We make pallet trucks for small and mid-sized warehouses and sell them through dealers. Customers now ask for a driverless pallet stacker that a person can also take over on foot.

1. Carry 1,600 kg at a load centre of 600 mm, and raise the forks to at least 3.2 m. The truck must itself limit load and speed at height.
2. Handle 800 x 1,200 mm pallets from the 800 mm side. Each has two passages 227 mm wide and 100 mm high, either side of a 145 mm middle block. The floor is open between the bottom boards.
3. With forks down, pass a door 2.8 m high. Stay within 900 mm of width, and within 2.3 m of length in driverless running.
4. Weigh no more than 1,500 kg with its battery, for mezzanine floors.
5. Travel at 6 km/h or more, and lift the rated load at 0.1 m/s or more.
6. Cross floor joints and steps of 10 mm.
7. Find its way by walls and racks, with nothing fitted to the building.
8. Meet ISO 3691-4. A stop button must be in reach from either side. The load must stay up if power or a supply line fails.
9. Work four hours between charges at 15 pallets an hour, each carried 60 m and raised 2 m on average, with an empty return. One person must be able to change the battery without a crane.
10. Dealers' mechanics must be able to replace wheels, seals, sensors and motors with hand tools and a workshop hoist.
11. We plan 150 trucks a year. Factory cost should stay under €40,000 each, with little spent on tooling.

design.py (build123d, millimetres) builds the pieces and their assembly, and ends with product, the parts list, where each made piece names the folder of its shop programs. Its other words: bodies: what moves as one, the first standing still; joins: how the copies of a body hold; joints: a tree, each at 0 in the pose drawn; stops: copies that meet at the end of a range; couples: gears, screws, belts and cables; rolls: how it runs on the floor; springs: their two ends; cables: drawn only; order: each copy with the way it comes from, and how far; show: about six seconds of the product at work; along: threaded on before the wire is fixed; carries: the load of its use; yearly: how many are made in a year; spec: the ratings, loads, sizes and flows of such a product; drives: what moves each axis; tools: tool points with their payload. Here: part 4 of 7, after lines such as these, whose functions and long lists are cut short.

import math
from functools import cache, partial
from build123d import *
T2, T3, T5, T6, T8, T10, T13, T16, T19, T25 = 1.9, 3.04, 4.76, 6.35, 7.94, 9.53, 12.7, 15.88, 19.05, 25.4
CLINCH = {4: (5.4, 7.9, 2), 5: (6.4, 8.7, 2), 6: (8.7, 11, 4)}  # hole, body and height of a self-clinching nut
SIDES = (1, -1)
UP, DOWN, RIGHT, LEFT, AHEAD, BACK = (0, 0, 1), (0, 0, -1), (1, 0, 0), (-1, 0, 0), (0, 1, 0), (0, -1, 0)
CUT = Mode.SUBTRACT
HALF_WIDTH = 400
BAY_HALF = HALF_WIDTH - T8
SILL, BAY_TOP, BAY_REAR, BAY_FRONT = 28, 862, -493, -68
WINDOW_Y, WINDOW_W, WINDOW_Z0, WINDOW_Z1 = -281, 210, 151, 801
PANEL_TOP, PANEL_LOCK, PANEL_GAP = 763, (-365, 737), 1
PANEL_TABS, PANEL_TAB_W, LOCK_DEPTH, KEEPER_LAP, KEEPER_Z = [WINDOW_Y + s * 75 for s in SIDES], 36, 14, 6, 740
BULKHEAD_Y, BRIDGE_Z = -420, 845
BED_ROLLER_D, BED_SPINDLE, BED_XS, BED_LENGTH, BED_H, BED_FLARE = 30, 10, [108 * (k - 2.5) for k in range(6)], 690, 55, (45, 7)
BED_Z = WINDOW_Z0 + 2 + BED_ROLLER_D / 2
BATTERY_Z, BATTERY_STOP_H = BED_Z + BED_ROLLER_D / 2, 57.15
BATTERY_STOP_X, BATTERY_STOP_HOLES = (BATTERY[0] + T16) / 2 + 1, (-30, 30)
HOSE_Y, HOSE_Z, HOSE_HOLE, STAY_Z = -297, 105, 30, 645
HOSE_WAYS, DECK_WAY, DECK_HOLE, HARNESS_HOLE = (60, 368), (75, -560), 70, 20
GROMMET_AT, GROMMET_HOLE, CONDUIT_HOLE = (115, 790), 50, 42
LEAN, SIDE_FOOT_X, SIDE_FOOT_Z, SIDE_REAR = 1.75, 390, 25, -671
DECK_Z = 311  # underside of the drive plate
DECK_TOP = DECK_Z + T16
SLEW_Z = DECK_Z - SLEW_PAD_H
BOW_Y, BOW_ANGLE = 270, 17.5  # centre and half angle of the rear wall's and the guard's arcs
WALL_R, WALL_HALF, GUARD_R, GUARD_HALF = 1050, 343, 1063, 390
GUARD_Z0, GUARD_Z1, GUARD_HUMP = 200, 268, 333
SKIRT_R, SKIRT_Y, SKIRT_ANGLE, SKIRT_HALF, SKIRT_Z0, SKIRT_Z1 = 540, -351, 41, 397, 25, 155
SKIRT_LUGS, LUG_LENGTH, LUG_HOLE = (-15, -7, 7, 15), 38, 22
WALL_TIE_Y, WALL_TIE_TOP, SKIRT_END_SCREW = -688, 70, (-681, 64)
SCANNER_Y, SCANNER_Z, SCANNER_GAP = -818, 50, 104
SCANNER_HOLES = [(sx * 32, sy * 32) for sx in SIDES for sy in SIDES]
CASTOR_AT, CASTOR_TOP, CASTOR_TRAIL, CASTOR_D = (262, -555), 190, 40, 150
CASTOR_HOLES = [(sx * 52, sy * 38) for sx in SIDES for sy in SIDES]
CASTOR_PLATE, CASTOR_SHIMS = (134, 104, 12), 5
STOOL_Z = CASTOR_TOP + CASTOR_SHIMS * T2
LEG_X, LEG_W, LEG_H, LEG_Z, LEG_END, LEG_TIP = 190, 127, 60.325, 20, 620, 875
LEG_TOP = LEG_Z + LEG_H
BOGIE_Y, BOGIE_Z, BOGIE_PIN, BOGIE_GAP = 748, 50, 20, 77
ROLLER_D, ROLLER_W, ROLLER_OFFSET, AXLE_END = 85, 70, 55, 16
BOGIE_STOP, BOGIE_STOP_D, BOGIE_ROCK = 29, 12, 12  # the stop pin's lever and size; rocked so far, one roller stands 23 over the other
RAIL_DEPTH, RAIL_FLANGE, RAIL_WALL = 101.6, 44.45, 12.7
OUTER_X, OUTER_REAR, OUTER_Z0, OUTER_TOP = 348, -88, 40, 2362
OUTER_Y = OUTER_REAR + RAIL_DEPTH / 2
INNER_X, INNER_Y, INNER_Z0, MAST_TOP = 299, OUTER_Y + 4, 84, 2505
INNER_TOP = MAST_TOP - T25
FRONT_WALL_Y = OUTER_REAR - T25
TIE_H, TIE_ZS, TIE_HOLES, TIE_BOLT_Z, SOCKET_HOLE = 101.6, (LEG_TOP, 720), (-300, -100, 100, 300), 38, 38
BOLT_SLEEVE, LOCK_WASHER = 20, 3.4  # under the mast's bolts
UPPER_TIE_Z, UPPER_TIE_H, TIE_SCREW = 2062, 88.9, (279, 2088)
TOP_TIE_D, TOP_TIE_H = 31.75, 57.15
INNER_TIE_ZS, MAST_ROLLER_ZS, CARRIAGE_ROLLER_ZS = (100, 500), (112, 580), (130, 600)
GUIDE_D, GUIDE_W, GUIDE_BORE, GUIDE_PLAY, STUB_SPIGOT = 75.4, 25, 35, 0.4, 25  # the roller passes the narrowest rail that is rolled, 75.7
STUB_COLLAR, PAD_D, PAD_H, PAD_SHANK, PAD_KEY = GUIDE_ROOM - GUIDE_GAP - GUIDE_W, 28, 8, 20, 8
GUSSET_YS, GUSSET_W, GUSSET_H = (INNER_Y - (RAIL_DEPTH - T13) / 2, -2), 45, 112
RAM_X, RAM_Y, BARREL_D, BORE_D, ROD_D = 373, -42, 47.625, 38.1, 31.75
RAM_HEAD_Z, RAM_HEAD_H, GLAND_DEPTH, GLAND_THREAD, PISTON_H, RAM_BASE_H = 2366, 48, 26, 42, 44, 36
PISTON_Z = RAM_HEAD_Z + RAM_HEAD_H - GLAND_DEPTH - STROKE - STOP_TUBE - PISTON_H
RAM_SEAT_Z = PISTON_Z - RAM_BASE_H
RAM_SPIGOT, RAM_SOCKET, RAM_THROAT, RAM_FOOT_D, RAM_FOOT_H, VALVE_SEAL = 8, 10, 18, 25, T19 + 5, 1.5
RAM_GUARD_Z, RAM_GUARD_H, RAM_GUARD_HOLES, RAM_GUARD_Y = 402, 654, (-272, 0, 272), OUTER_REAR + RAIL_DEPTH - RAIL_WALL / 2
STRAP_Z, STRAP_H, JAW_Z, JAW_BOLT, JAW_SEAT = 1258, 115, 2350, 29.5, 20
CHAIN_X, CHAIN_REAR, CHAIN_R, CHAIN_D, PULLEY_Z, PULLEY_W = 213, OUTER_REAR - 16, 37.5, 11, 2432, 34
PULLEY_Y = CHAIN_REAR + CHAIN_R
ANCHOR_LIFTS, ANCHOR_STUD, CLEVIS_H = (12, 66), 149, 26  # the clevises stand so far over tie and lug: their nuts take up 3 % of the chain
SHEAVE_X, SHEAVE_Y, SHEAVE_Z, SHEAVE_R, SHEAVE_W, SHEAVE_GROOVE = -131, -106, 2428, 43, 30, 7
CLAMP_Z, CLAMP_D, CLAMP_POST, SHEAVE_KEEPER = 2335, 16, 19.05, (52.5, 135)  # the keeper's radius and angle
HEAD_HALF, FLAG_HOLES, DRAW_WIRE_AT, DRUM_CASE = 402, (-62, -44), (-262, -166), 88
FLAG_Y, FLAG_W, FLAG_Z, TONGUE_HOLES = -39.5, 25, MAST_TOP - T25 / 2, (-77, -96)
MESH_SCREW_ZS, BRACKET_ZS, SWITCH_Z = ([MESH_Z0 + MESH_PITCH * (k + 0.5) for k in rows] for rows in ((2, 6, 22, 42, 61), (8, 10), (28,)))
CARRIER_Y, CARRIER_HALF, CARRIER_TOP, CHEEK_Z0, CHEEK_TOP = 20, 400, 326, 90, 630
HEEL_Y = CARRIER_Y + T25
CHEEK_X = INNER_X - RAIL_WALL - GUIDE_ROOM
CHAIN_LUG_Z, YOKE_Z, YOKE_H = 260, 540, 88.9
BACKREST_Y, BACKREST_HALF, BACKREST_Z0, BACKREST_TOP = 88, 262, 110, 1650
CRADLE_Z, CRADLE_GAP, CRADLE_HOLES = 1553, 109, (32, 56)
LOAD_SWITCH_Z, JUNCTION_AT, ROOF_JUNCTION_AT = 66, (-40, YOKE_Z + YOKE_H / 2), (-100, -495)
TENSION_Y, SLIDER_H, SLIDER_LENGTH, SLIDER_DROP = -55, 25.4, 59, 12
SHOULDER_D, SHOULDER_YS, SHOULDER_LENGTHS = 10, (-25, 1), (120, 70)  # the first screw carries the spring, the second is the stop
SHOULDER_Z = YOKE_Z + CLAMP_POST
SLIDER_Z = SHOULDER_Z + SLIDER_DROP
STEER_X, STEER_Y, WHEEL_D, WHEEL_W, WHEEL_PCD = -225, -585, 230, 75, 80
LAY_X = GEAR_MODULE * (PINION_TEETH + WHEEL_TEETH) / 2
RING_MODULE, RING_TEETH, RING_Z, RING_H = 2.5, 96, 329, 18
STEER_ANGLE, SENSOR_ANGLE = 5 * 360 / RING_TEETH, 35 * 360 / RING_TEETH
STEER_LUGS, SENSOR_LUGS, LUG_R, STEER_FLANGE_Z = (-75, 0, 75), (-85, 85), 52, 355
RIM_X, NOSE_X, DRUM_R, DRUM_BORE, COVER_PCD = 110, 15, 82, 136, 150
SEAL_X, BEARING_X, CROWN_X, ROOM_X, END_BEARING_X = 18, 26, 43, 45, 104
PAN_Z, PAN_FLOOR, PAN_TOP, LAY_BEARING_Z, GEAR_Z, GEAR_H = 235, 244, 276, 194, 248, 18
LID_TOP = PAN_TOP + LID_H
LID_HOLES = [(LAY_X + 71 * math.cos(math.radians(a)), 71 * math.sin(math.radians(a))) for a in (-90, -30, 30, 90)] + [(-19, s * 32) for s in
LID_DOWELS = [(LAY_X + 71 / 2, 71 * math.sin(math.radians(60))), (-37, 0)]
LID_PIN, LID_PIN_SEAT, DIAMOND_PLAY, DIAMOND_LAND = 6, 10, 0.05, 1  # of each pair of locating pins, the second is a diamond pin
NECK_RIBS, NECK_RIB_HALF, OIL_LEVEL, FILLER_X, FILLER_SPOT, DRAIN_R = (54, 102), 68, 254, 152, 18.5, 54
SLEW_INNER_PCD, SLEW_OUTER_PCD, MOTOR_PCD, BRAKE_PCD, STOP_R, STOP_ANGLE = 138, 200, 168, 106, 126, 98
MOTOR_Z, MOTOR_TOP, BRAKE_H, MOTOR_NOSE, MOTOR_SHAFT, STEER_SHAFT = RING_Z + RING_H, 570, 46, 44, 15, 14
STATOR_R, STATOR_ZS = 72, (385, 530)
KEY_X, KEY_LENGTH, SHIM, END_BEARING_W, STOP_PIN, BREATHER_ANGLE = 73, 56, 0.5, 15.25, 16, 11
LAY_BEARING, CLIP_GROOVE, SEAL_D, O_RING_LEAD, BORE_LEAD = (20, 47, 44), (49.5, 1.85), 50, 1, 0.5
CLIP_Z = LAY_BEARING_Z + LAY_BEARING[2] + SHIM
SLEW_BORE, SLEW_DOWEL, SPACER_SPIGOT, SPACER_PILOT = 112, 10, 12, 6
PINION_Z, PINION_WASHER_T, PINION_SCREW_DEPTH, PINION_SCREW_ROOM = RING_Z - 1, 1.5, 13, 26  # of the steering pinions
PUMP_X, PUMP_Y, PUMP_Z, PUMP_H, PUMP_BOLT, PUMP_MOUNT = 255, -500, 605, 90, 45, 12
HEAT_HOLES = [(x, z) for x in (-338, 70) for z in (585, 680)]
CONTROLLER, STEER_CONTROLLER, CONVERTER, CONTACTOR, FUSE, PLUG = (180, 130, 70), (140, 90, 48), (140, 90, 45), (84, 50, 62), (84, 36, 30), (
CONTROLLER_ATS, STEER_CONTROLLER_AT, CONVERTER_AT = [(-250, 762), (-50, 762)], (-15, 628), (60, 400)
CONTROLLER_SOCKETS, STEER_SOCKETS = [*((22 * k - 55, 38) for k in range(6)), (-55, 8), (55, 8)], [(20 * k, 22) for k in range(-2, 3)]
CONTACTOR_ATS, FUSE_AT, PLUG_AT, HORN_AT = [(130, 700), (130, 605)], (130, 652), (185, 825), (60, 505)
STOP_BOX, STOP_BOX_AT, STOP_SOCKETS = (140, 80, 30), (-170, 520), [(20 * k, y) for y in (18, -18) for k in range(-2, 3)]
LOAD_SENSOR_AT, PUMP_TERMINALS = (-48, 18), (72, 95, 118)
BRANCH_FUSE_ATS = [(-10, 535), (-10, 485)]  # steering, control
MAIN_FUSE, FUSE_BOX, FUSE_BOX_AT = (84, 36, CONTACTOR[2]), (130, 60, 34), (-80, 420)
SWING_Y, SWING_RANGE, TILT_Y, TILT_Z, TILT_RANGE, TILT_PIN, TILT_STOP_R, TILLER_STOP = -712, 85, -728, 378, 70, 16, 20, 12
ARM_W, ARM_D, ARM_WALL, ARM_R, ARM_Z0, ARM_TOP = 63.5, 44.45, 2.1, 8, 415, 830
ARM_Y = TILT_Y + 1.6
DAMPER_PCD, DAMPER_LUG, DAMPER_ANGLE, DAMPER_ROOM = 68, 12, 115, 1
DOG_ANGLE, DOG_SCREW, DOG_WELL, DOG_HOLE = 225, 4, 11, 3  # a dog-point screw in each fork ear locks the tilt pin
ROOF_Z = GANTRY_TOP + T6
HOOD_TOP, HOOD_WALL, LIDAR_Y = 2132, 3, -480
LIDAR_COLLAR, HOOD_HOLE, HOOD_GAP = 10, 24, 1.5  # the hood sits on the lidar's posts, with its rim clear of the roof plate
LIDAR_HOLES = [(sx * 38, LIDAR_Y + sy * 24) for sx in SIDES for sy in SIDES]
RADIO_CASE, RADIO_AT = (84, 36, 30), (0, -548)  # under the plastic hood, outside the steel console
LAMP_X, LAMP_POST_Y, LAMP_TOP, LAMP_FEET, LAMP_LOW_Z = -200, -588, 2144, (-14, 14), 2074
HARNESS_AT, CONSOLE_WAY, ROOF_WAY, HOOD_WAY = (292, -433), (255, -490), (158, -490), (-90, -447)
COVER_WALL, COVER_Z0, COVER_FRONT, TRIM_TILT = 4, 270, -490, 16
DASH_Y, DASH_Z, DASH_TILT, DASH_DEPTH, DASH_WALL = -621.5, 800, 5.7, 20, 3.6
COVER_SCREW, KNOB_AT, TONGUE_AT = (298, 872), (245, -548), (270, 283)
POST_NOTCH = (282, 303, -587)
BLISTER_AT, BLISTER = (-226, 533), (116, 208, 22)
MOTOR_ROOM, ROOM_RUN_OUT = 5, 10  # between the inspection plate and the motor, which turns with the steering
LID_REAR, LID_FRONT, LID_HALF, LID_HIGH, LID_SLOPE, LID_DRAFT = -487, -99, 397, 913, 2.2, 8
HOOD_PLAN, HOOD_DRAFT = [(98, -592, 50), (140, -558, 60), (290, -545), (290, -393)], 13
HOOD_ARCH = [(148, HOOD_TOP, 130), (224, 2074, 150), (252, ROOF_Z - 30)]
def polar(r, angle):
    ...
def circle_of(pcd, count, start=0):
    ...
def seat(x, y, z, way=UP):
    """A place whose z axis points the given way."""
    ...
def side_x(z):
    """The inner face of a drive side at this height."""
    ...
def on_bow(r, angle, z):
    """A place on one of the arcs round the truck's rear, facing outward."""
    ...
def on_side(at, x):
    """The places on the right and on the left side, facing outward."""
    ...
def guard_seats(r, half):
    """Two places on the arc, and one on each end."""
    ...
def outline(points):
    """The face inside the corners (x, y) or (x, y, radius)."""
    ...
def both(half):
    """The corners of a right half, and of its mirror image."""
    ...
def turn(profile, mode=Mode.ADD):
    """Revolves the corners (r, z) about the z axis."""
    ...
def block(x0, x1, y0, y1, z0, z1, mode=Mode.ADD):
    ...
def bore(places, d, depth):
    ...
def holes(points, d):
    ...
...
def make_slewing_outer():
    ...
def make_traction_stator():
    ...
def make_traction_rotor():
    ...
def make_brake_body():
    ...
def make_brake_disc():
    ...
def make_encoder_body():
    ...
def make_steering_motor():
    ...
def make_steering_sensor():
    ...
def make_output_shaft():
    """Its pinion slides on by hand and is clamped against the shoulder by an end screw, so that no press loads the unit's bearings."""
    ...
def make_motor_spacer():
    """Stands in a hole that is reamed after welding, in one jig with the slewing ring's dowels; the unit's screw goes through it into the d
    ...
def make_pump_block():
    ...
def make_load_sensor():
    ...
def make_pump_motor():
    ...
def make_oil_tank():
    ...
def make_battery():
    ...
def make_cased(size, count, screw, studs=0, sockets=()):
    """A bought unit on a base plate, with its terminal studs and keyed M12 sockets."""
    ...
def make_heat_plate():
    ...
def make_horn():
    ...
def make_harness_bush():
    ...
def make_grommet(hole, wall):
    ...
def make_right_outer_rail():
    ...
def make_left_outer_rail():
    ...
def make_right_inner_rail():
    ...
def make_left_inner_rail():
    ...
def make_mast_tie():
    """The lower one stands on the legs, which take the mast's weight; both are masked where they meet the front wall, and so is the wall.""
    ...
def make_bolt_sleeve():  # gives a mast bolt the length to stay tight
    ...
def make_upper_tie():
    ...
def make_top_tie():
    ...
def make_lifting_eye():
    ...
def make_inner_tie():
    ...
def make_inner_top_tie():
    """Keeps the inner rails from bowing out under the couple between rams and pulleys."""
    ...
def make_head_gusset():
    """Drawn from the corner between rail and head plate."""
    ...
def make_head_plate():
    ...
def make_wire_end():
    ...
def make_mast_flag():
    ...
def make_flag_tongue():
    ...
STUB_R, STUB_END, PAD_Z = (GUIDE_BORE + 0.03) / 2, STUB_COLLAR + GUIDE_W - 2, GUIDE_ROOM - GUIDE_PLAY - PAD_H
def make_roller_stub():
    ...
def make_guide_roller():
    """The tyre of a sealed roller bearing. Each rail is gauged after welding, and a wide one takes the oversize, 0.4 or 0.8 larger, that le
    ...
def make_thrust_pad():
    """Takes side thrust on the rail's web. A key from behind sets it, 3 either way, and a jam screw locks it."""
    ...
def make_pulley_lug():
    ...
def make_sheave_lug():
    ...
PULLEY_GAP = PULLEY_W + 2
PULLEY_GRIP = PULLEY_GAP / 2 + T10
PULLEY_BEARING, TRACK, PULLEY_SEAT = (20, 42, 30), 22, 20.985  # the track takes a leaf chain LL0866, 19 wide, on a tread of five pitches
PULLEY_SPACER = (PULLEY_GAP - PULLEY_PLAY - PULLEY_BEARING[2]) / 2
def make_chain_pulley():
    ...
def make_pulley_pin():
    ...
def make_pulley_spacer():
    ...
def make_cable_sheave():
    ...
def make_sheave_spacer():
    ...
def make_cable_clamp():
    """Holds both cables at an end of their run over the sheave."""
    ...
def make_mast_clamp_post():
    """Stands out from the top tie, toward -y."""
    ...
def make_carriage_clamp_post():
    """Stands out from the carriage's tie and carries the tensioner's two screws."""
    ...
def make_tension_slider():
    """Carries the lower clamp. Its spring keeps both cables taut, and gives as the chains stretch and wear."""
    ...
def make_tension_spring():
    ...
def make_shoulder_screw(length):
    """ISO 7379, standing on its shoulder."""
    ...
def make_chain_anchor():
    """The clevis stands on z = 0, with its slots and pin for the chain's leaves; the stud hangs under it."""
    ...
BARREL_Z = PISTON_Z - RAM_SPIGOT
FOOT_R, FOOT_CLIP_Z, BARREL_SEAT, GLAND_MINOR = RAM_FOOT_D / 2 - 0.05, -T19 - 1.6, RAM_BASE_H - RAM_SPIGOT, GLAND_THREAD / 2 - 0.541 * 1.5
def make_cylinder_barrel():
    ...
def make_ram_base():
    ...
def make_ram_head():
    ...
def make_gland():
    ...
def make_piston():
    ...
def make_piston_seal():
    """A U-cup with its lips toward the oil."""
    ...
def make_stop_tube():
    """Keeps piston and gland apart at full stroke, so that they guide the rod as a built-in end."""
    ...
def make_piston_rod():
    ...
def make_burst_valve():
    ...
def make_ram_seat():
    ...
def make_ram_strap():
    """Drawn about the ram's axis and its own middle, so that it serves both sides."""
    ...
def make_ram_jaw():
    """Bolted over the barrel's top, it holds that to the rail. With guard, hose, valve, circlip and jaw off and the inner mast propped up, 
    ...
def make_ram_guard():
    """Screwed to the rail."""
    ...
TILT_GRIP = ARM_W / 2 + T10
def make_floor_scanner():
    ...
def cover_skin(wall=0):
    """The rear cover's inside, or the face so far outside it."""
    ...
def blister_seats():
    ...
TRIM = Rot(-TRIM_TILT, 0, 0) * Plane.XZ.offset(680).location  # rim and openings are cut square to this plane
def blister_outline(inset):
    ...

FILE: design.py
def make_inspection_plate():
    """A blister for the traction motor; its flange lies behind the cover."""
    (x, z), (w, h, _) = BLISTER_AT, BLISTER

    def dome(wall):
        inset, axis = 1 + wall, Pos(x, -604, z) * Rot(-7, 0, 0) * Rot(0, 0, 90)
        with BuildPart() as body:
            arc = Edge.make_three_point_arc((50 - wall, 0, -130), (76 - wall, 0, 0), (50 - wall, 0, 130))
            revolve(axis * Face(Wire([arc, *Wire.make_polygon([arc @ 1, (0, 0, 130), (0, 0, -130), arc @ 0], close=False).edges()])), axis.z_axis)
            extrude(TRIM * blister_outline(inset), amount=200, dir=TRIM.z_axis.direction, mode=Mode.INTERSECT)
        return body.part

    room_r, room_top = STATOR_R + MOTOR_ROOM, STATOR_ZS[1] + MOTOR_ROOM
    room = turned([(0, MOTOR_Z), (room_r, MOTOR_Z), (room_r, room_top), (STATOR_R - 1, room_top + ROOM_RUN_OUT), (0, room_top + ROOM_RUN_OUT)])
    with BuildPart() as p:
        extrude(Plane.XZ.offset(590) * Pos(x, z) * outline(both([(w / 2 + 26, -h / 2 - 29, 56), (w / 2 + 26, h / 2 + 29, 56)])), amount=150, dir=BACK)
        extrude(Pos(0, 0.1, 0) * cover_skin(), amount=300, dir=AHEAD, mode=Mode.INTERSECT, clean=False)
        add(dome(0), clean=False)
        extrude(Pos(0, 9, 0) * cover_skin(), amount=300, dir=AHEAD, mode=CUT, clean=False)
        add(dome(3), mode=CUT, clean=False)
        add(Pos(STEER_X, STEER_Y) * room, mode=CUT, clean=False)  # the flange is hollowed round the motor
        bore(blister_seats(), 2.9, 16)
    return p.part


def lid_body(wall):
    """The lid's inside, or the body a wall larger; it runs on past the rear edge and the rim."""
    with BuildPart() as p:
        plan = outline(both([(LID_HALF + wall, LID_REAR - 60 - wall, 40 + wall), (LID_HALF + wall, LID_FRONT + wall, 40 + wall)]))
        extrude(Pos(0, 0, BAY_TOP - 10) * plan, amount=90, dir=UP, taper=LID_DRAFT)
        split(bisect_by=Plane(Pos(0, LID_REAR, LID_HIGH + wall) * Rot(-LID_SLOPE, 0, 0)), keep=Keep.BOTTOM)
        fillet(p.faces().sort_by(Axis.Z)[-1].edges(), 22 + wall)
    return p.part


LID_NOTCH = [(POST_NOTCH[0], LID_REAR), (POST_NOTCH[0], -421, 10), (POST_NOTCH[1], -421, 10), (POST_NOTCH[1], LID_REAR)]


def make_battery_lid():
    outside, inside = lid_body(COVER_WALL), lid_body(0)
    with BuildPart() as p:
        with BuildSketch(Plane.XY.offset(BAY_TOP + 0.1)):
            add(outline(both(LID_NOTCH + [(420, LID_REAR), (420, -60)])))
        extrude(amount=80)
        add(outside, mode=Mode.INTERSECT)
        add(inside, mode=CUT)
    return p.part


def hood_body(wall):
    """The hood's inside, or the body a wall larger; it runs on past the rim."""
    foot, grown = ROOF_Z - 20, wall / math.cos(math.radians(HOOD_DRAFT))
    plan, arch = outline(both(HOOD_PLAN)), outline(both(HOOD_ARCH))
    if wall:
        plan, arch = (Face(face.outer_wire().offset_2d(by, kind=Kind.INTERSECTION)) for face, by in ((plan, grown), (arch, wall)))
    with BuildPart() as p:
        extrude(Pos(0, 0, foot) * plan, amount=135, dir=UP, taper=HOOD_DRAFT)
        extrude(Plane.XZ.offset(380) * arch, amount=240, dir=BACK, mode=Mode.INTERSECT)
        roof = [f for f in p.faces() if abs(f.normal_at().Y) < 1e-6 and f.normal_at().Z > 0]
        fillet([e for f in roof for e in f.edges() if abs((e @ 0).X - (e @ 1).X) > 0.01], 10 + wall)
    return p.part


def make_hood():
    outside, inside = hood_body(HOOD_WALL), hood_body(0)
    with BuildPart() as p:
        with BuildSketch(Plane.XY.offset(ROOF_Z + HOOD_GAP)):
            with Locations((0, LIDAR_Y)):
                Rectangle(560, 280)
            holes(LIDAR_HOLES, LIDAR_COLLAR + 0.5)
            holes([(0, LIDAR_Y), HOOD_WAY], HOOD_HOLE)
        extrude(amount=130)
        add(outside, mode=Mode.INTERSECT)
        add(inside, mode=CUT)
    return p.part


# ---------------------------------------------------------------- Standard parts
@cache
def standard(name):
    """A screw, nut, stud, standoff or pin by its standard's name."""
    kind, size = name.split()
    d, length = ([float(n) for n in size.lstrip("M").split("x")] + [0])[:2]
    flats = {3: 5.5, 4: 7, 5: 8, 6: 10, 8: 13, 10: 16, 12: 18, 16: 24}.get(d)
    key = {3: 2.5, 4: 3, 5: 4, 6: 5, 8: 6, 10: 8, 12: 10, 16: 14}.get(d)
    shank = [(0, -length), (0.42 * d, -length), (d / 2, 0.08 * d - length)]

    def hexagon(across, z, height, mode=Mode.ADD):
        extrude(Pos(0, 0, z) * outline(circle_of(across / math.cos(math.pi / 6), 6)), amount=height, dir=UP, mode=mode)

    with BuildPart() as p:
        if kind == "ISO4762":
            r = {3: 5.5, 4: 7, 5: 8.5, 6: 10, 8: 13, 10: 16, 12: 18, 16: 24}[d] / 2
            turn(shank + [(d / 2, 0), (r, 0), (r, 0.9 * d), (r - 0.1 * d, d), (0, d)])
            hexagon(key, 0.45 * d, d, CUT)
        elif kind == "ISO7380":
            r = {4: 7.6, 5: 9.5, 6: 10.5, 8: 14, 10: 17.5, 12: 21}[d] / 2
            turn(shank + [(d / 2, 0), (r, 0), (r, 0.08 * d), (0.8 * r, 0.33 * d), (0.45 * r, 0.55 * d), (0, 0.55 * d)])
            hexagon(0.62 * d, 0.2 * d, d, CUT)
        elif kind == "ISO10642":
            turn(shank + [(d / 2, -0.62 * d), (1.12 * d, 0), (0, 0)])
            hexagon(0.62 * d, -0.4 * d, d, CUT)
        elif kind == "ISO4017":
            turn(shank + [(d / 2, 0), (0, 0)])
            hexagon(flats, 0, {6: 4, 8: 5.3, 10: 6.4, 12: 7.5, 16: 10}[d])
        elif kind == "ISO4026":
            turn(shank + [(d / 2, 0), (0, 0)])
            hexagon(d / 2, -d / 2, d, CUT)
        elif kind == "TAPPING":
            turn([(0, -length), (0.1 * d, -length), (d / 2, 0.8 * d - length), (d / 2, 0), (0.95 * d, 0), (0.95 * d, 0.48 * d), (0.64 * d, 0.82 * d), (0, 0.82 * d)])
        elif kind in ("ISO4032", "ISO4035"):
            height = d / 2 if kind == "ISO4035" else {4: 3.2, 12: 10.8}[d]
            hexagon(flats, 0, height)
            bore([(0, 0, height)], d, height)
        elif kind == "ISO2338":
            turn(pin_profile(d, 0, length, d / 10))
        elif kind == "CLINCH":
            hole, body, height = CLINCH[d]
            turn([(d / 2, -0.9), (hole / 2, -0.9), (hole / 2, 0), (body / 2, 0), (body / 2, height), (d / 2, height)])
        elif kind == "STANDOFF":
            turn([(1.5, 0), (2.1, 0), (2.1, length), (1.5, length)])
        elif kind == "STUD":
            turn([(0, 0), (d / 2, 0), (d / 2, length), (0, length)])
    return p.part


def make_inner_ring(inside, outside, width):
    """Of a rolling bearing, with its raceway."""
    r = inside / 2 + 0.16 * (outside - inside)
    return turned([(inside / 2, 0), (r, 0), (r, 0.35 * width), (r - 0.15 * min(width, 14), 0.5 * width), (r, 0.65 * width), (r, width), (inside / 2, width)])


def make_outer_ring(inside, outside, width):
    r = inside / 2 + 0.16 * (outside - inside) + 0.05
    return turned([(r + 2.5, 0), (outside / 2, 0), (outside / 2, width), (r + 2.5, width), (r + 2.5, width - 1), (r, width - 1), (r, 0.65 * width), (r - 0.15 * min(width, 14), 0.5 * width), (r, 0.35 * width), (r, 1), (r + 2.5, 1)])


def make_o_ring(inside, cord):
    with BuildPart() as p:
        Torus((inside + cord) / 2, cord / 2)
    return p.part


def make_e_clip():  # DIN 6799, 12
    with BuildPart() as p:
        turn([(6, 0), (11.5, 0), (11.5, 1.3), (6, 1.3)])
        block(5, 12, -5, 5, 0, 1.3, CUT)
    return p.part


def make_circlip(outside, inside, thickness):
    with BuildPart() as p:
        turn([(inside / 2, 0), (outside / 2, 0), (outside / 2, thickness), (inside / 2, thickness)])
        block(0, outside, -2, 2, 0, thickness, CUT)
    return p.part


# ---------------------------------------------------------------- Places
UNIT, SWING, TILT = Pos(STEER_X, STEER_Y), Pos(0, SWING_Y), Pos(0, TILT_Y, TILT_Z)
HUB, LAY, HEAD = UNIT * AXLE, UNIT * Pos(LAY_X, 0), Pos(0, ARM_Y, ARM_TOP)
FLIP, ALONG_X, FACING_BACK = Rot(180, 0, 0), Rot(0, 90, 0), Rot(90, 0, 0)
STEERERS = [steering_place(STEER_ANGLE), steering_place(SENSOR_ANGLE)]
TILT_SHAFT, DAMPER = (TILT * ALONG_X * Pos(0, 0, x) * Rot(0, 0, angle + 90) for x, angle in ((0, DOG_ANGLE), (TILT_GRIP, DAMPER_ANGLE)))
PIN_PAIRS = [(LID_DOWELS, PAN_TOP), (circle_of(SLEW_INNER_PCD, 2), LID_TOP)]
BOGIES = [Pos(s * LEG_X, BOGIE_Y, BOGIE_Z) for s in SIDES]
ROLLERS = [b * Pos(0, s * ROLLER_OFFSET, ROLLER_DROP) * ALONG_X for b in BOGIES for s in SIDES]
CHEEKS = [b * Pos(s * (LEG_W - T16) / 2, 0) for b in BOGIES for s in SIDES]
RAMS = [Pos(RAM_X, RAM_Y), Pos(-RAM_X, RAM_Y) * Rot(0, 0, 180)]
PULLEYS = [seat(s * CHAIN_X, PULLEY_Y, PULLEY_Z, (s, 0, 0)) for s in SIDES]
SHEAVE_AT = seat(SHEAVE_X, SHEAVE_Y, SHEAVE_Z, RIGHT)
STUBS = [seat(s * x, y, z, (s, 0, 0)) for x, y, zs in ((INNER_X, OUTER_Y, MAST_ROLLER_ZS), (CHEEK_X, INNER_Y, CARRIAGE_ROLLER_ZS)) for s in SIDES for z in zs]
ANCHOR_SEATS = [Pos(s * CHAIN_X, y, z) for y, z in ((CHAIN_REAR, OUTER_TOP), (CHAIN_REAR + 2 * CHAIN_R, CHAIN_LUG_Z + 50.8)) for s in SIDES]
ANCHORS = [place * Pos(0, 0, ANCHOR_LIFTS[k // 2]) for k, place in enumerate(ANCHOR_SEATS)]
ANCHOR_GRIPS = (TOP_TIE_H, TOP_TIE_H, 50.8, 50.8)
VALVE_Z = RAM_SEAT_Z - RAM_FOOT_H - VALVE_SEAL
KEEPERS = [Pos(s * BAY_HALF, WINDOW_Y - t * WINDOW_W / 2, KEEPER_Z) * Rot(90 - 90 * t, 90 - 90 * s, 0) for s in SIDES for t in SIDES]
OIL_PLUGS = [HUB * Pos(DRAIN_R, 0, 118), UNIT * seat(FILLER_X, 0, OIL_LEVEL, RIGHT)]
PUMP, LOAD_SWITCH = Pos(PUMP_X, BULKHEAD_Y - PUMP_MOUNT, PUMP_Z), seat(0, HEEL_Y, LOAD_SWITCH_Z, AHEAD) * Rot(0, 0, 90)
CRADLE, LAMP_POST, RADIO = Pos(0, BACKREST_Y - T5, CRADLE_Z), Pos(LAMP_X, LAMP_POST_Y, ROOF_Z), Pos(*RADIO_AT, ROOF_Z)
DASH_SEAT = DASH * Pos(0, 0, 0.2)  # on its bond line
DASH_FLOOR = DASH_SEAT * Pos(0, 0, DASH_WALL - DASH_DEPTH)
JUNCTIONS = [Pos(JUNCTION_AT[0], CARRIER_Y, JUNCTION_AT[1]) * FACING_BACK, Pos(*ROOF_JUNCTION_AT, ROOF_Z)]
TENSIONER = Pos(SHEAVE_X, 0)
CLAMPS = [Pos(SHEAVE_X, SHEAVE_Y - SHEAVE_R, CLAMP_Z), Pos(SHEAVE_X, TENSION_Y, SLIDER_Z + SLIDER_H / 2)]
SPRING_FOOT = Vector(SHEAVE_X, SHOULDER_YS[0], SLIDER_Z + SLIDER_H)
MAST_BOLTS = [Pos(x, FRONT_WALL_Y - T10, z + TIE_BOLT_Z) * FACING_BACK for z in TIE_ZS for x in TIE_HOLES]
ARM_FRONT, END_FACE = ARM_Y + ARM_D / 2, END_BEARING_X + END_BEARING_W
BRACKET_Z, PLATE_FACE = sum(BRACKET_ZS) / 2, BULKHEAD_Y - T6


def on_wall(at, y):
    """A place on an upright plate, facing the rear."""
    return Pos(at[0], y, at[1]) * FACING_BACK


def over(place, points, z=0.0):
    return [place * Pos(x, y, z) for x, y in points]


def feet(place, size, count):
    return over(place, corners(size, count), 6)


def copies(piece, places):
    return [place * piece for place in places]


BAY_UNITS = [*((at, PLATE_FACE, CONTROLLER, 4) for at in CONTROLLER_ATS), (STEER_CONTROLLER_AT, PLATE_FACE, STEER_CONTROLLER, 2), (CONVERTER_AT, BULKHEAD_Y, CONVERTER, 2), (STOP_BOX_AT, BULKHEAD_Y, STOP_BOX, 2),
             *((at, BULKHEAD_Y, CONTACTOR, 2) for at in CONTACTOR_ATS), *((at, BULKHEAD_Y, FUSE, 2) for at in BRANCH_FUSE_ATS), (FUSE_AT, BULKHEAD_Y, MAIN_FUSE, 2), (FUSE_BOX_AT, BULKHEAD_Y, FUSE_BOX, 2), (PLUG_AT, FRONT_WALL_Y - T10, PLUG, 2)]
UNIT_SCREWS = [on_wall(HORN_AT, BULKHEAD_Y - 6), *(place for at, y, size, count in BAY_UNITS for place in feet(on_wall(at, y), size, count))]


if __name__ == "__main__":
    assembly = Compound(children=[
        # Chassis weldment
        Pos(0, BULKHEAD_Y + T8, 0) * make_bulkhead(),  # Bulkhead-1
        Pos(0, FRONT_WALL_Y, 0) * make_front_wall(),  # Front wall-1
        *copies(make_battery_side(), [Pos(BAY_HALF, 0), Pos(-HALF_WIDTH, 0)]),  # Battery side
        *copies(make_drive_side(), [Pos(s * SIDE_FOOT_X, 0, SIDE_FOOT_Z) * Rot(0, -s * LEAN, 0) * Pos(min(s, 0) * T8, 0) for s in SIDES]),  # Drive side
        Pos(0, 0, WINDOW_Z0 - T8) * make_battery_floor(),  # Battery floor-1
        *copies(make_battery_guide(), [Pos(0, WINDOW_Y + s * WINDOW_W / 2, WINDOW_Z0) * Rot(0, 0, 90 - 90 * s) for s in SIDES]),  # Battery guide
        *copies(make_battery_roller(), [seat(x, WINDOW_Y, BED_Z, AHEAD) for x in BED_XS]),  # Battery roller
        Pos(0, BULKHEAD_Y + T8, STAY_Z) * make_rear_battery_stay(),  # Rear battery stay-1
        Pos(0, FRONT_WALL_Y - T10 - 50.8, STAY_Z) * make_battery_stay(),  # Battery stay-1
        *copies(make_battery_stop(), [Pos(s * BATTERY_STOP_X, WINDOW_Y, WINDOW_Z0) for s in SIDES]),  # Battery stop
        *copies(standard("ISO4762 M8x65"), [Pos(s * BATTERY_STOP_X, WINDOW_Y + y, WINDOW_Z0 + BATTERY_STOP_H) for s in SIDES for y in BATTERY_STOP_HOLES]),  # Battery stop screw
        *copies(make_leg(), [Pos(s * LEG_X, LEG_END, LEG_Z) for s in SIDES]),  # Leg
        *copies(make_leg_web(), [Pos(s * LEG_X, 0) for s in SIDES]),  # Leg web
        *copies(make_leg_cheek(), CHEEKS),  # Leg cheek
        *copies(make_leg_nose(), [Pos(s * LEG_X, LEG_TIP - T19, LEG_TOP - T25) for s in SIDES]),  # Leg nose
        Pos(0, 0, DECK_Z) * make_drive_plate(),  # Drive plate-1
        UNIT * Pos(0, 0, DECK_Z) * make_slewing_pad(),  # Slewing pad-1
        Pos(0, 0, DECK_TOP) * make_gear_guard(),  # Gear guard-1
        Pos(0, 0, BRIDGE_Z) * make_bridge(),  # Bridge-1
        Pos(0, 0, SILL) * make_rear_wall(),  # Rear wall-1
        *copies(make_wall_tie(), [Pos(s * (side_x(WALL_TIE_TOP) + WALL_HALF) / 2, WALL_TIE_Y, WALL_TIE_TOP - T13) for s in SIDES]),  # Wall tie
        *copies(make_skirt_lug(), [Pos(0, BOW_Y, SKIRT_Z1 - T5 - T13) * Rot(0, 0, a) * Pos(0, -WALL_R) for a in SKIRT_LUGS]),  # Skirt lug
        Pos(*CASTOR_AT, STOOL_Z) * make_castor_stool(),  # Castor stool-1
        *copies(make_cover_tab(), [Pos(s * COVER_SCREW[0], 0) for s in SIDES]),  # Cover tab
        *copies(standard("CLINCH M6"), [on_dash(s * COVER_SCREW[0], COVER_SCREW[1], COVER_WALL + 0.4 + T3) * FLIP for s in SIDES]),  # Cover nut
        # Skirt, guard and battery panels
        Pos(0, 0, SKIRT_Z0) * make_skirt(),  # Skirt-1
        Pos(0, 0, SKIRT_Z1 - T5) * make_skirt_deck(),  # Skirt deck-1
        *copies(make_scanner_cheek(), [Pos(s * (SCANNER_GAP + T5) / 2, SCANNER_Y, SCANNER_Z) for s in SIDES]),  # Scanner cheek
        Pos(0, SCANNER_Y, SCANNER_Z) * make_scanner_shelf(),  # Scanner shelf-1
        *copies(standard("ISO7380 M10x16"), [Pos(*tuple(on_bow(WALL_R + LUG_HOLE, a, SKIRT_Z1).position)) for a in SKIRT_LUGS]),  # Skirt screw
        *copies(standard("ISO7380 M6x16"), on_side(SKIRT_END_SCREW, SKIRT_HALF)),  # Skirt end screw
        Pos(0, SCANNER_Y, SCANNER_Z) * make_floor_scanner(),  # Floor scanner-1
        *copies(standard("ISO4762 M5x12"), over(Pos(0, SCANNER_Y, SCANNER_Z - T5) * FLIP, SCANNER_HOLES)),  # Scanner screw
        Pos(0, 0, GUARD_Z0) * make_guard(),  # Guard-1
        *copies(make_guard_spacer(), guard_seats(WALL_R, WALL_HALF)[:2]),  # Guard spacer
        *copies(make_guard_end_spacer(), guard_seats(WALL_R, WALL_HALF)[2:]),  # Guard end spacer
        *copies(standard("ISO7380 M8x22"), guard_seats(GUARD_R, GUARD_HALF)[:2]),  # Guard screw
        *copies(standard("ISO7380 M8x55"), guard_seats(GUARD_R, GUARD_HALF)[2:]),  # Guard end screw
        *copies(make_battery_panel(), [Pos(BAY_HALF - T3, 0), Pos(-BAY_HALF, 0)]),  # Battery panel
        *copies(make_panel_keeper(), KEEPERS),  # Panel keeper
        *copies(make_panel_lock(), on_side(PANEL_LOCK, BAY_HALF)),  # Panel lock
        *copies(standard("ISO4035 M16"), on_side(PANEL_LOCK, BAY_HALF - T3 - 8)),  # Lock nut
        *copies(make_lock_plug(), on_side(PANEL_LOCK, BAY_HALF)),  # Lock plug
        *copies(make_lock_cam(), [Pos(s * (BAY_HALF - LOCK_DEPTH - 1.5), *PANEL_LOCK) for s in SIDES]),  # Lock cam
        *copies(standard("ISO7380 M4x8"), [place * FLIP for place in on_side(PANEL_LOCK, BAY_HALF - LOCK_DEPTH - 3)]),  # Cam screw
        # Load wheels and castor
        *copies(make_bogie_plate(), [b * Pos(s * (BOGIE_GAP + T8) / 2, 0) for b in BOGIES for s in SIDES]),  # Bogie plate
        *copies(make_bogie_pin(), [b * ALONG_X for b in BOGIES]),  # Bogie pin
        *copies(standard("ISO4026 M6x12"), [c * Pos(0, 0, (BOGIE_PIN - 0.06) / 2 + 12) for c in CHEEKS]),  # Bogie set screw
        *copies(make_bogie_stop(), [b * seat(s * LEG_W / 2, -BOGIE_STOP, 0, (s, 0, 0)) for b in BOGIES for s in SIDES]),  # Bogie stop
        *copies(make_roller_axle(), ROLLERS),  # Roller axle
        *copies(make_roller_sleeve(), ROLLERS),  # Roller sleeve
        *copies(make_load_roller(), ROLLERS),  # Load roller
        *copies(make_castor_shim(), [Pos(*CASTOR_AT, CASTOR_TOP + k * T2) for k in range(CASTOR_SHIMS)]),  # Castor shim
        Pos(*CASTOR_AT, CASTOR_TOP) * make_castor_plate(),  # Castor plate-1
        Pos(*CASTOR_AT, CASTOR_TOP) * make_castor_fork(),  # Castor fork-1
        Pos(CASTOR_AT[0], CASTOR_AT[1] + CASTOR_TRAIL, CASTOR_D / 2) * ALONG_X * make_castor_wheel(),  # Castor wheel-1
        *copies(standard("ISO7380 M10x30"), over(Pos(*CASTOR_AT, CASTOR_TOP - 8) * FLIP, CASTOR_HOLES)),  # Castor screw
        # Drive unit
        UNIT * make_gear_housing(),  # Gear housing-1
        UNIT * Pos(0, 0, PAN_TOP) * make_gear_lid(),  # Gear lid-1
        *copies(standard("ISO10642 M8x25"), over(UNIT, LID_HOLES, LID_TOP)),  # Lid screw
        *copies(standard("ISO2338 6x20"), [UNIT * Pos(*pair[0], z - LID_PIN_SEAT) for pair, z in PIN_PAIRS]),  # Lid dowel
        *copies(make_diamond_pin(LID_PIN), [UNIT * Location(Plane((*b, z), x_dir=Vector(a) - Vector(b), z_dir=UP)) for (a, b), z in PIN_PAIRS]),  # Diamond pin
        UNIT * Pos(STOP_R, 0, PAN_TOP) * standard("ISO2338 16x32"),  # Steering stop pin-1
        UNIT * Pos(*polar(STOP_R - 2, BREATHER_ANGLE), LID_TOP) * make_breather(),  # Breather-1
        *copies(standard("ISO4762 M8x16"), over(UNIT * Pos(0, 0, DECK_Z) * FLIP, [polar(STOP_R, s * STOP_ANGLE) for s in SIDES])),  # Steering stop
        HUB * make_gear_cover(),  # Gear cover-1
        *copies(standard("ISO4762 M6x20"), over(HUB, circle_of(COVER_PCD, 6, 90), 118)),  # Gear cover screw
        *copies(ring(14, 10.2, 0, 1), OIL_PLUGS),  # Plug washer
        *copies(standard("ISO7380 M10x12"), [place * Pos(0, 0, 1) for place in OIL_PLUGS]),  # Oil plug
        HUB * Pos(0, 0, 106.3) * make_o_ring(133, 2),  # Cover O-ring-1
        HUB * make_wheel_shaft(),  # Wheel shaft-1
        HUB * Pos(0, 0, SEAL_X + 0.5) * ring(SEAL_D, 37.8, 0, 7),  # Shaft seal-1
        HUB * Pos(0, 0, BEARING_X) * make_inner_ring(30, 55, 17),  # Wheel bearing cone-1
        HUB * Pos(0, 0, BEARING_X) * make_outer_ring(30, 55, 17),  # Wheel bearing cup-1
        HUB * Pos(0, 0, END_BEARING_X) * make_inner_ring(20, 47, END_BEARING_W),  # End bearing cone-1
        HUB * Pos(0, 0, END_BEARING_X) * make_outer_ring(20, 47, END_BEARING_W),  # End bearing cup-1
        *copies(ring(46.9, 37, 0, SHIM), [HUB * Pos(0, 0, END_FACE), LAY * Pos(0, 0, LAY_BEARING_Z - SHIM), LAY * Pos(0, 0, CLIP_Z - SHIM)]),  # Bearing shim
        HUB * Pos(0, 0, CROWN_X) * ring(40, 28.1, 0, SHIM),  # Crown shim-1
        HUB * Pos(0, 0, END_FACE) * ring(23, 8.4, 0, 4),  # End washer-1
        HUB * Pos(0, 0, END_FACE + 4) * standard("ISO4017 M8x20"),  # End screw-1
        HUB * Pos(10, 0, KEY_X) * make_key(8, 7, KEY_LENGTH),  # Crown key-1
        HUB * make_crown_wheel(),  # Crown wheel-1
        HUB * make_drive_wheel(),  # Drive wheel-1
        *copies(standard("ISO4017 M12x25"), [p * FLIP for p in over(HUB, circle_of(WHEEL_PCD, 5), -12)]),  # Wheel bolt
        LAY * make_bevel_pinion(),  # Bevel pinion-1
        LAY * Pos(0, 0, LAY_BEARING_Z) * make_inner_ring(*LAY_BEARING),  # Pinion bearing cone-1
        LAY * Pos(0, 0, LAY_BEARING_Z) * make_outer_ring(*LAY_BEARING),  # Pinion bearing cup-1
        LAY * Pos(0, 0, CLIP_Z) * make_circlip(CLIP_GROOVE[0], 40.7, 1.75),  # Pinion circlip-1
        LAY * Pos(5.5, 0, GEAR_Z + 5) * make_key(6, 6, 20),  # Gear key-1
        LAY * Pos(0, 0, GEAR_Z) * make_gear_wheel(),  # Gear wheel-1
        LAY * Pos(0, 0, GEAR_Z + GEAR_H) * standard("ISO4035 M16"),  # Pinion nut-1
        UNIT * make_slewing_inner(),  # Slewing inner ring-1
        UNIT * make_slewing_outer(),  # Slewing outer ring-1
        *copies(standard("ISO10642 M10x35"), over(UNIT, circle_of(SLEW_OUTER_PCD, 8, 22.5), DECK_TOP)),  # Slewing screw
        UNIT * Pos(SLEW_OUTER_PCD / 2, 0, SLEW_Z - 10) * standard("ISO2338 10x24"),  # Slewing dowel-1
        UNIT * Pos(-SLEW_OUTER_PCD / 2, 0, SLEW_Z) * FLIP * make_diamond_pin(SLEW_DOWEL),  # Slewing diamond pin-1
        UNIT * Pos(0, 0, RING_Z) * make_ring_gear(),  # Ring gear-1
        *copies(standard("ISO10642 M8x70"), over(UNIT, circle_of(SLEW_INNER_PCD, 6, 30), MOTOR_Z)),  # Ring gear screw
        UNIT * make_traction_stator(),  # Traction stator-1
        UNIT * make_traction_rotor(),  # Traction rotor-1
        UNIT * Pos(0, 0, 282.3) * make_o_ring(41, 2),  # Motor O-ring-1
        UNIT * Pos(0, 0, GEAR_Z - 1) * make_motor_pinion(),  # Motor pinion-1
        *copies(standard("ISO4762 M6x25"), over(UNIT, circle_of(MOTOR_PCD, 6), MOTOR_Z + 10)),  # Motor screw
        UNIT * Pos(0, 0, MOTOR_TOP) * make_brake_body(),  # Brake body-1
        UNIT * Pos(0, 0, MOTOR_TOP) * make_brake_disc(),  # Brake disc-1
        *copies(standard("ISO4762 M6x55"), over(UNIT, circle_of(BRAKE_PCD, 3, 90), MOTOR_TOP + BRAKE_H)),  # Brake screw
        UNIT * Pos(0, 0, MOTOR_TOP + BRAKE_H) * make_encoder_body(),  # Encoder body-1

        UNIT * Pos(0, 0, MOTOR_TOP + BRAKE_H) * ring(20, 10, 1, 24),  # Encoder hub-1
        *copies(standard("ISO4762 M4x10"), over(UNIT, [(35, 0), (-35, 0)], MOTOR_TOP + BRAKE_H + 3)),  # Encoder screw
        STEERERS[0] * Pos(0, 0, STEER_FLANGE_Z) * make_steering_motor(),  # Steering motor-1
        STEERERS[0] * Pos(0, 0, STEER_FLANGE_Z) * make_output_shaft(),  # Steering motor shaft-1
        STEERERS[1] * Pos(0, 0, STEER_FLANGE_Z) * make_steering_sensor(),  # Steering sensor-1
        STEERERS[1] * Pos(0, 0, STEER_FLANGE_Z) * make_output_shaft(),  # Steering sensor shaft-1
        *copies(make_steering_pinion(), [p * Pos(0, 0, PINION_Z) for p in STEERERS]),  # Steering pinion
        *copies(ring(20, 5.3, -PINION_WASHER_T, 0), [p * Pos(0, 0, PINION_Z) for p in STEERERS]),  # Pinion washer
        *copies(standard("ISO7380 M5x12"), [p * Pos(0, 0, PINION_Z - PINION_WASHER_T) * FLIP for p in STEERERS]),  # Pinion screw
        *copies(make_motor_spacer(), over(Pos(), STEER_FEET, DECK_TOP)),  # Motor spacer
        *copies(standard("ISO4762 M8x55"), over(Pos(), STEER_FEET, STEER_FLANGE_Z + 10)),  # Steering motor screw
        # Power pack, battery and controllers
        PUMP * make_pump_block(),  # Valve block-1
        PUMP * seat(LOAD_SENSOR_AT[0], -128, LOAD_SENSOR_AT[1], BACK) * make_load_sensor(),  # Load sensor-1
        Pos(PUMP_X, PUMP_Y, PUMP_Z + PUMP_H / 2) * make_pump_motor(),  # Pump motor-1
        Pos(PUMP_X, PUMP_Y, PUMP_Z - PUMP_H / 2) * make_oil_tank(),  # Oil tank-1
        *copies(ring(36, 11, 0, PUMP_MOUNT), [on_wall((PUMP_X + s * PUMP_BOLT, PUMP_Z), BULKHEAD_Y) for s in SIDES]),  # Pump mount
        *copies(standard("ISO4017 M10x35"), [seat(PUMP_X + s * PUMP_BOLT, BULKHEAD_Y + T8, PUMP_Z, AHEAD) for s in SIDES]),  # Pump bolt
        Pos(0, WINDOW_Y, BATTERY_Z) * make_battery(),  # Battery-1
        on_wall(PLUG_AT, FRONT_WALL_Y - T10) * make_cased(PLUG, 2, 6, 4),  # Battery plug-1
        Pos(0, BULKHEAD_Y) * make_heat_plate(),  # Heat plate-1
        *copies(standard("ISO4762 M8x16"), [on_wall(at, PLATE_FACE) for at in HEAT_HOLES]),  # Heat plate screw
        *copies(make_cased(CONTROLLER, 4, 6, 5, CONTROLLER_SOCKETS), [on_wall(at, PLATE_FACE) for at in CONTROLLER_ATS]),  # Motor controller
        on_wall(STEER_CONTROLLER_AT, PLATE_FACE) * make_cased(STEER_CONTROLLER, 2, 6, 3, STEER_SOCKETS),  # Steering controller-1
        on_wall(CONVERTER_AT, BULKHEAD_Y) * make_cased(CONVERTER, 2, 6, 2),  # Converter-1
        *copies(make_cased(CONTACTOR, 2, 6, 2), [on_wall(at, BULKHEAD_Y) for at in CONTACTOR_ATS]),  # Contactor
        on_wall(STOP_BOX_AT, BULKHEAD_Y) * make_cased(STOP_BOX, 2, 6, 0, STOP_SOCKETS),  # Stop junction-1
        on_wall(FUSE_AT, BULKHEAD_Y) * make_cased(MAIN_FUSE, 2, 6, 2),  # Main fuse-1
        on_wall(FUSE_BOX_AT, BULKHEAD_Y) * make_cased(FUSE_BOX, 2, 6, 4),  # Branch fuse box-1
        on_wall(BRANCH_FUSE_ATS[0], BULKHEAD_Y) * make_cased(FUSE, 2, 6, 2),  # Steering fuse-1
        on_wall(BRANCH_FUSE_ATS[1], BULKHEAD_Y) * make_cased(FUSE, 2, 6, 2),  # Control fuse-1
        on_wall(HORN_AT, BULKHEAD_Y) * Rot(0, 0, 90) * Pos(0, -48) * make_horn(),  # Horn-1
        *copies(standard("ISO4762 M6x12"), UNIT_SCREWS),  # Unit screw
        on_wall(GROMMET_AT, BULKHEAD_Y + T8) * make_grommet(GROMMET_HOLE, T8),  # Grommet-1
        *copies(make_grommet(HOSE_HOLE, T8), [on_wall((s * HOSE_WAYS[0], HOSE_Z), BULKHEAD_Y + T8) for s in SIDES]),  # Bulkhead grommet
        *copies(make_grommet(HOSE_HOLE, T8), [seat(s * LEG_X - T8 / 2, HOSE_Y, HOSE_Z, RIGHT) for s in SIDES]),  # Web grommet
        *copies(make_grommet(HOSE_HOLE, T10), [on_wall((s * HOSE_WAYS[1], HOSE_Z), FRONT_WALL_Y) for s in SIDES]),  # Wall grommet
        Pos(*DECK_WAY, DECK_Z) * make_grommet(DECK_HOLE, T16),  # Deck grommet-1
        Pos(*HARNESS_AT, BRIDGE_Z) * make_harness_bush(),  # Harness bush-1
        # Outer mast and rams
        Pos(OUTER_X, OUTER_Y, OUTER_Z0) * make_right_outer_rail(),  # Right outer rail-1
        Pos(-OUTER_X, OUTER_Y, OUTER_Z0) * Rot(0, 0, 180) * make_left_outer_rail(),  # Left outer rail-1
        *copies(make_mast_tie(), [Pos(0, FRONT_WALL_Y, z) for z in TIE_ZS]),  # Mast tie
        *copies(make_bolt_sleeve(), MAST_BOLTS),  # Bolt sleeve
        *copies(ring(25.4, 17, BOLT_SLEEVE, BOLT_SLEEVE + LOCK_WASHER), MAST_BOLTS),  # Mast lock washer
        *copies(standard("ISO4017 M16x55"), [p * Pos(0, 0, BOLT_SLEEVE + LOCK_WASHER) for p in MAST_BOLTS]),  # Mast bolt
        Pos(0, FRONT_WALL_Y, UPPER_TIE_Z) * make_upper_tie(),  # Upper tie-1
        on_wall(TIE_SCREW, FRONT_WALL_Y) * standard("ISO7380 M8x16"),  # Tie screw-1
        Pos(0, OUTER_REAR - TOP_TIE_D, OUTER_TOP - TOP_TIE_H) * make_top_tie(),  # Top tie-1
        Pos(0, CHAIN_REAR, OUTER_TOP) * make_lifting_eye(),  # Lifting eye-1
        *copies(make_ram_seat(), [r * Pos(0, 0, RAM_SEAT_Z) for r in RAMS]),  # Ram seat
        *copies(make_ram_strap(), [Pos(s * RAM_X, RAM_Y, STRAP_Z + STRAP_H / 2) * Rot(0, 90 - 90 * s, 0) for s in SIDES]),  # Ram strap
        *copies(standard("ISO4026 M6x8"), on_side((RAM_Y, STRAP_Z + STRAP_H / 2), RAM_X + BARREL_D / 2 + 8)),  # Strap screw
        *copies(make_ram_jaw(), [r * Pos(0, 0, JAW_Z) for r in RAMS]),  # Ram jaw
        *copies(standard("ISO4762 M6x55"), [r * seat(JAW_SEAT, s * JAW_BOLT, JAW_Z, RIGHT) for r in RAMS for s in SIDES]),  # Jaw screw
        *copies(make_ram_guard(), [Pos(s * RAM_X, RAM_Y, RAM_GUARD_Z) * Rot(0, 90 - 90 * s, 0) for s in SIDES]),  # Ram guard
        *copies(standard("ISO7380 M6x12"), [seat(s * (OUTER_X + T3), RAM_GUARD_Y, RAM_GUARD_Z + z, (s, 0, 0)) for s in SIDES for z in RAM_GUARD_HOLES]),  # Ram guard screw
        *copies(make_ram_base(), [r * Pos(0, 0, RAM_SEAT_Z) for r in RAMS]),  # Ram base
        *copies(make_cylinder_barrel(), [r * Pos(0, 0, BARREL_Z) for r in RAMS]),  # Cylinder barrel
        *copies(make_ram_head(), [r * Pos(0, 0, RAM_HEAD_Z) for r in RAMS]),  # Ram head
        *copies(make_gland(), [r * Pos(0, 0, RAM_HEAD_Z + RAM_HEAD_H) for r in RAMS]),  # Gland
        *copies(ring(40, ROD_D, 6, 12), [r * Pos(0, 0, RAM_HEAD_Z + RAM_HEAD_H) for r in RAMS]),  # Wiper
        *copies(make_burst_valve(), [r * Pos(0, 0, VALVE_Z) for r in RAMS]),  # Burst valve
        *copies(ring(24, 16.7, 0, VALVE_SEAL), [r * Pos(0, 0, VALVE_Z) for r in RAMS]),  # Valve seal
        *copies(make_circlip(30, 23.9, 1.2), [r * Pos(0, 0, RAM_SEAT_Z + FOOT_CLIP_Z) for r in RAMS]),  # Foot circlip
        *copies(make_piston(), [r * Pos(0, 0, PISTON_Z) for r in RAMS]),  # Piston
        *copies(make_piston_seal(), [r * Pos(0, 0, PISTON_Z) for r in RAMS]),  # Piston seal
        *copies(make_stop_tube(), [r * Pos(0, 0, PISTON_Z + PISTON_H) for r in RAMS]),  # Stop tube
        *copies(ring(BORE_D - 0.06, BORE_D - 3.06, 24.1, 33.9), [r * Pos(0, 0, PISTON_Z) for r in RAMS]),  # Wear band
        *copies(make_piston_rod(), [r * Pos(0, 0, PISTON_Z + PISTON_H) for r in RAMS]),  # Piston rod
        *copies(standard("ISO10642 M12x50"), [r * Pos(0, 0, MAST_TOP) for r in RAMS]),  # Rod bolt
        # Inner mast, pulleys and chain anchors
        Pos(INNER_X, INNER_Y, INNER_Z0) * make_right_inner_rail(),  # Right inner rail-1
        Pos(-INNER_X, INNER_Y, INNER_Z0) * Rot(0, 0, 180) * make_left_inner_rail(),  # Left inner rail-1
        *copies(make_inner_tie(), [Pos(0, INNER_Y - RAIL_DEPTH / 2, z) for z in INNER_TIE_ZS]),  # Inner tie
        Pos(0, INNER_Y - RAIL_DEPTH / 2, OUTER_TOP - TOP_TIE_H) * make_inner_top_tie(),  # Inner top tie-1
        Pos(0, 0, INNER_TOP) * make_head_plate(),  # Head plate-1
        *copies(make_head_gusset(), [Pos(s * INNER_X, y, INNER_TOP) * Rot(0, 0, 90 - 90 * s) for s in SIDES for y in GUSSET_YS]),  # Head gusset
        seat(*DRAW_WIRE_AT, INNER_TOP, DOWN) * make_wire_end(),  # Wire end-1
        Pos(HEAD_HALF, 0, FLAG_Z) * make_mast_flag(),  # Mast flag-1
        *copies(standard("ISO7380 M6x12"), [seat(HEAD_HALF + T3, y, FLAG_Z, RIGHT) for y in FLAG_HOLES]),  # Flag screw
        Pos(HEAD_HALF + T3, 0, FLAG_Z) * make_flag_tongue(),  # Flag tongue-1
        *copies(standard("ISO4762 M5x6"), [seat(HEAD_HALF + 2 * T3, FLAG_Y, FLAG_Z + z, RIGHT) for z in TONGUE_HOLES]),  # Tongue screw
        *copies(make_roller_stub(), STUBS),  # Roller stub
        *copies(make_guide_roller(), [p * Pos(0, 0, STUB_COLLAR) for p in STUBS]),  # Guide roller
        *copies(make_inner_ring(GUIDE_BORE, GUIDE_D, GUIDE_W), [p * Pos(0, 0, STUB_COLLAR) for p in STUBS]),  # Guide inner ring
        *copies(make_thrust_pad(), [p * Pos(0, 0, PAD_Z) for p in STUBS]),  # Thrust pad
        *copies(standard("ISO4026 M16x16"), [p * Pos(0, 0, PAD_Z - PAD_SHANK - 16) * FLIP for p in STUBS]),  # Pad jam screw
        *copies(make_pulley_lug(), [Pos(s * CHAIN_X + t * (PULLEY_GAP + T10) / 2, PULLEY_Y, PULLEY_Z) for s in SIDES for t in SIDES]),  # Pulley lug
        *copies(make_chain_pulley(), PULLEYS),  # Chain pulley
        *copies(make_inner_ring(*PULLEY_BEARING), [p * Pos(0, 0, -PULLEY_BEARING[2] / 2) for p in PULLEYS]),  # Pulley inner ring
        *copies(make_outer_ring(*PULLEY_BEARING), [p * Pos(0, 0, -PULLEY_BEARING[2] / 2) for p in PULLEYS]),  # Pulley outer ring
        *copies(make_pulley_spacer(), [p * Pos(0, 0, z) for p in PULLEYS for z in (PULLEY_BEARING[2] / 2, -PULLEY_BEARING[2] / 2 - PULLEY_SPACER)]),  # Pulley spacer
        *copies(make_pulley_pin(), PULLEYS),  # Pulley pin
        *copies(make_e_clip(), [Pos(s * (CHAIN_X + PULLEY_GRIP + 0.85) - 0.65, PULLEY_Y, PULLEY_Z) * ALONG_X * Rot(0, 0, 90) for s in SIDES]),  # Pulley clip
        Pos(SHEAVE_X - SHEAVE_W / 2 - 2 - T13 / 2, SHEAVE_Y, SHEAVE_Z) * make_sheave_lug(),  # Sheave lug-1
        SHEAVE_AT * make_cable_sheave(),  # Cable sheave-1
        SHEAVE_AT * Pos(0, 0, -5) * make_inner_ring(12, 32, 10),  # Sheave inner ring-1
        SHEAVE_AT * Pos(0, 0, -5) * make_outer_ring(12, 32, 10),  # Sheave outer ring-1
        SHEAVE_AT * Pos(0, 0, -SHEAVE_W / 2 - 2) * make_sheave_spacer(),  # Sheave spacer-1
        SHEAVE_AT * Pos(0, 0, 5) * standard("ISO4762 M12x35"),  # Sheave bolt-1
        CLAMPS[0] * Pos(0, CLAMP_D / 2) * make_mast_clamp_post(),  # Mast clamp post-1
        Pos(0, *polar(*SHEAVE_KEEPER)) * seat(SHEAVE_X - SHEAVE_W / 2 - 2 - T13, SHEAVE_Y, SHEAVE_Z, LEFT) * standard("ISO4017 M6x45"),  # Sheave keeper-1
        TENSIONER * Pos(0, 0, SHOULDER_Z) * make_carriage_clamp_post(),  # Carriage clamp post-1
        TENSIONER * Pos(0, 0, SLIDER_Z) * make_tension_slider(),  # Tension slider-1
        Pos(SPRING_FOOT) * make_tension_spring(),  # Tension spring-1
        TENSIONER * Pos(0, SHOULDER_YS[0], SHOULDER_Z) * make_shoulder_screw(SHOULDER_LENGTHS[0]),  # Spring screw-1
        TENSIONER * Pos(0, SHOULDER_YS[1], SHOULDER_Z) * make_shoulder_screw(SHOULDER_LENGTHS[1]),  # Slider stop-1
        *copies(make_cable_clamp(), CLAMPS),  # Cable clamp
        *copies(standard("ISO10642 M5x25"), [p * seat(0, -CLAMP_D / 2, 0, BACK) for p in CLAMPS]),  # Clamp screw
        *copies(make_chain_anchor(), ANCHORS),  # Chain anchor
        *copies(standard("ISO4032 M12"), [a * Pos(0, 0, -grip - 10.8 * k) * Rot(0, 0, 90) for k in (1, 2) for a, grip in zip(ANCHOR_SEATS, ANCHOR_GRIPS)]),  # Anchor nut
        *copies(standard("ISO4035 M12"), [a * Rot(0, 0, 90) for a in ANCHOR_SEATS]),  # Anchor top nut
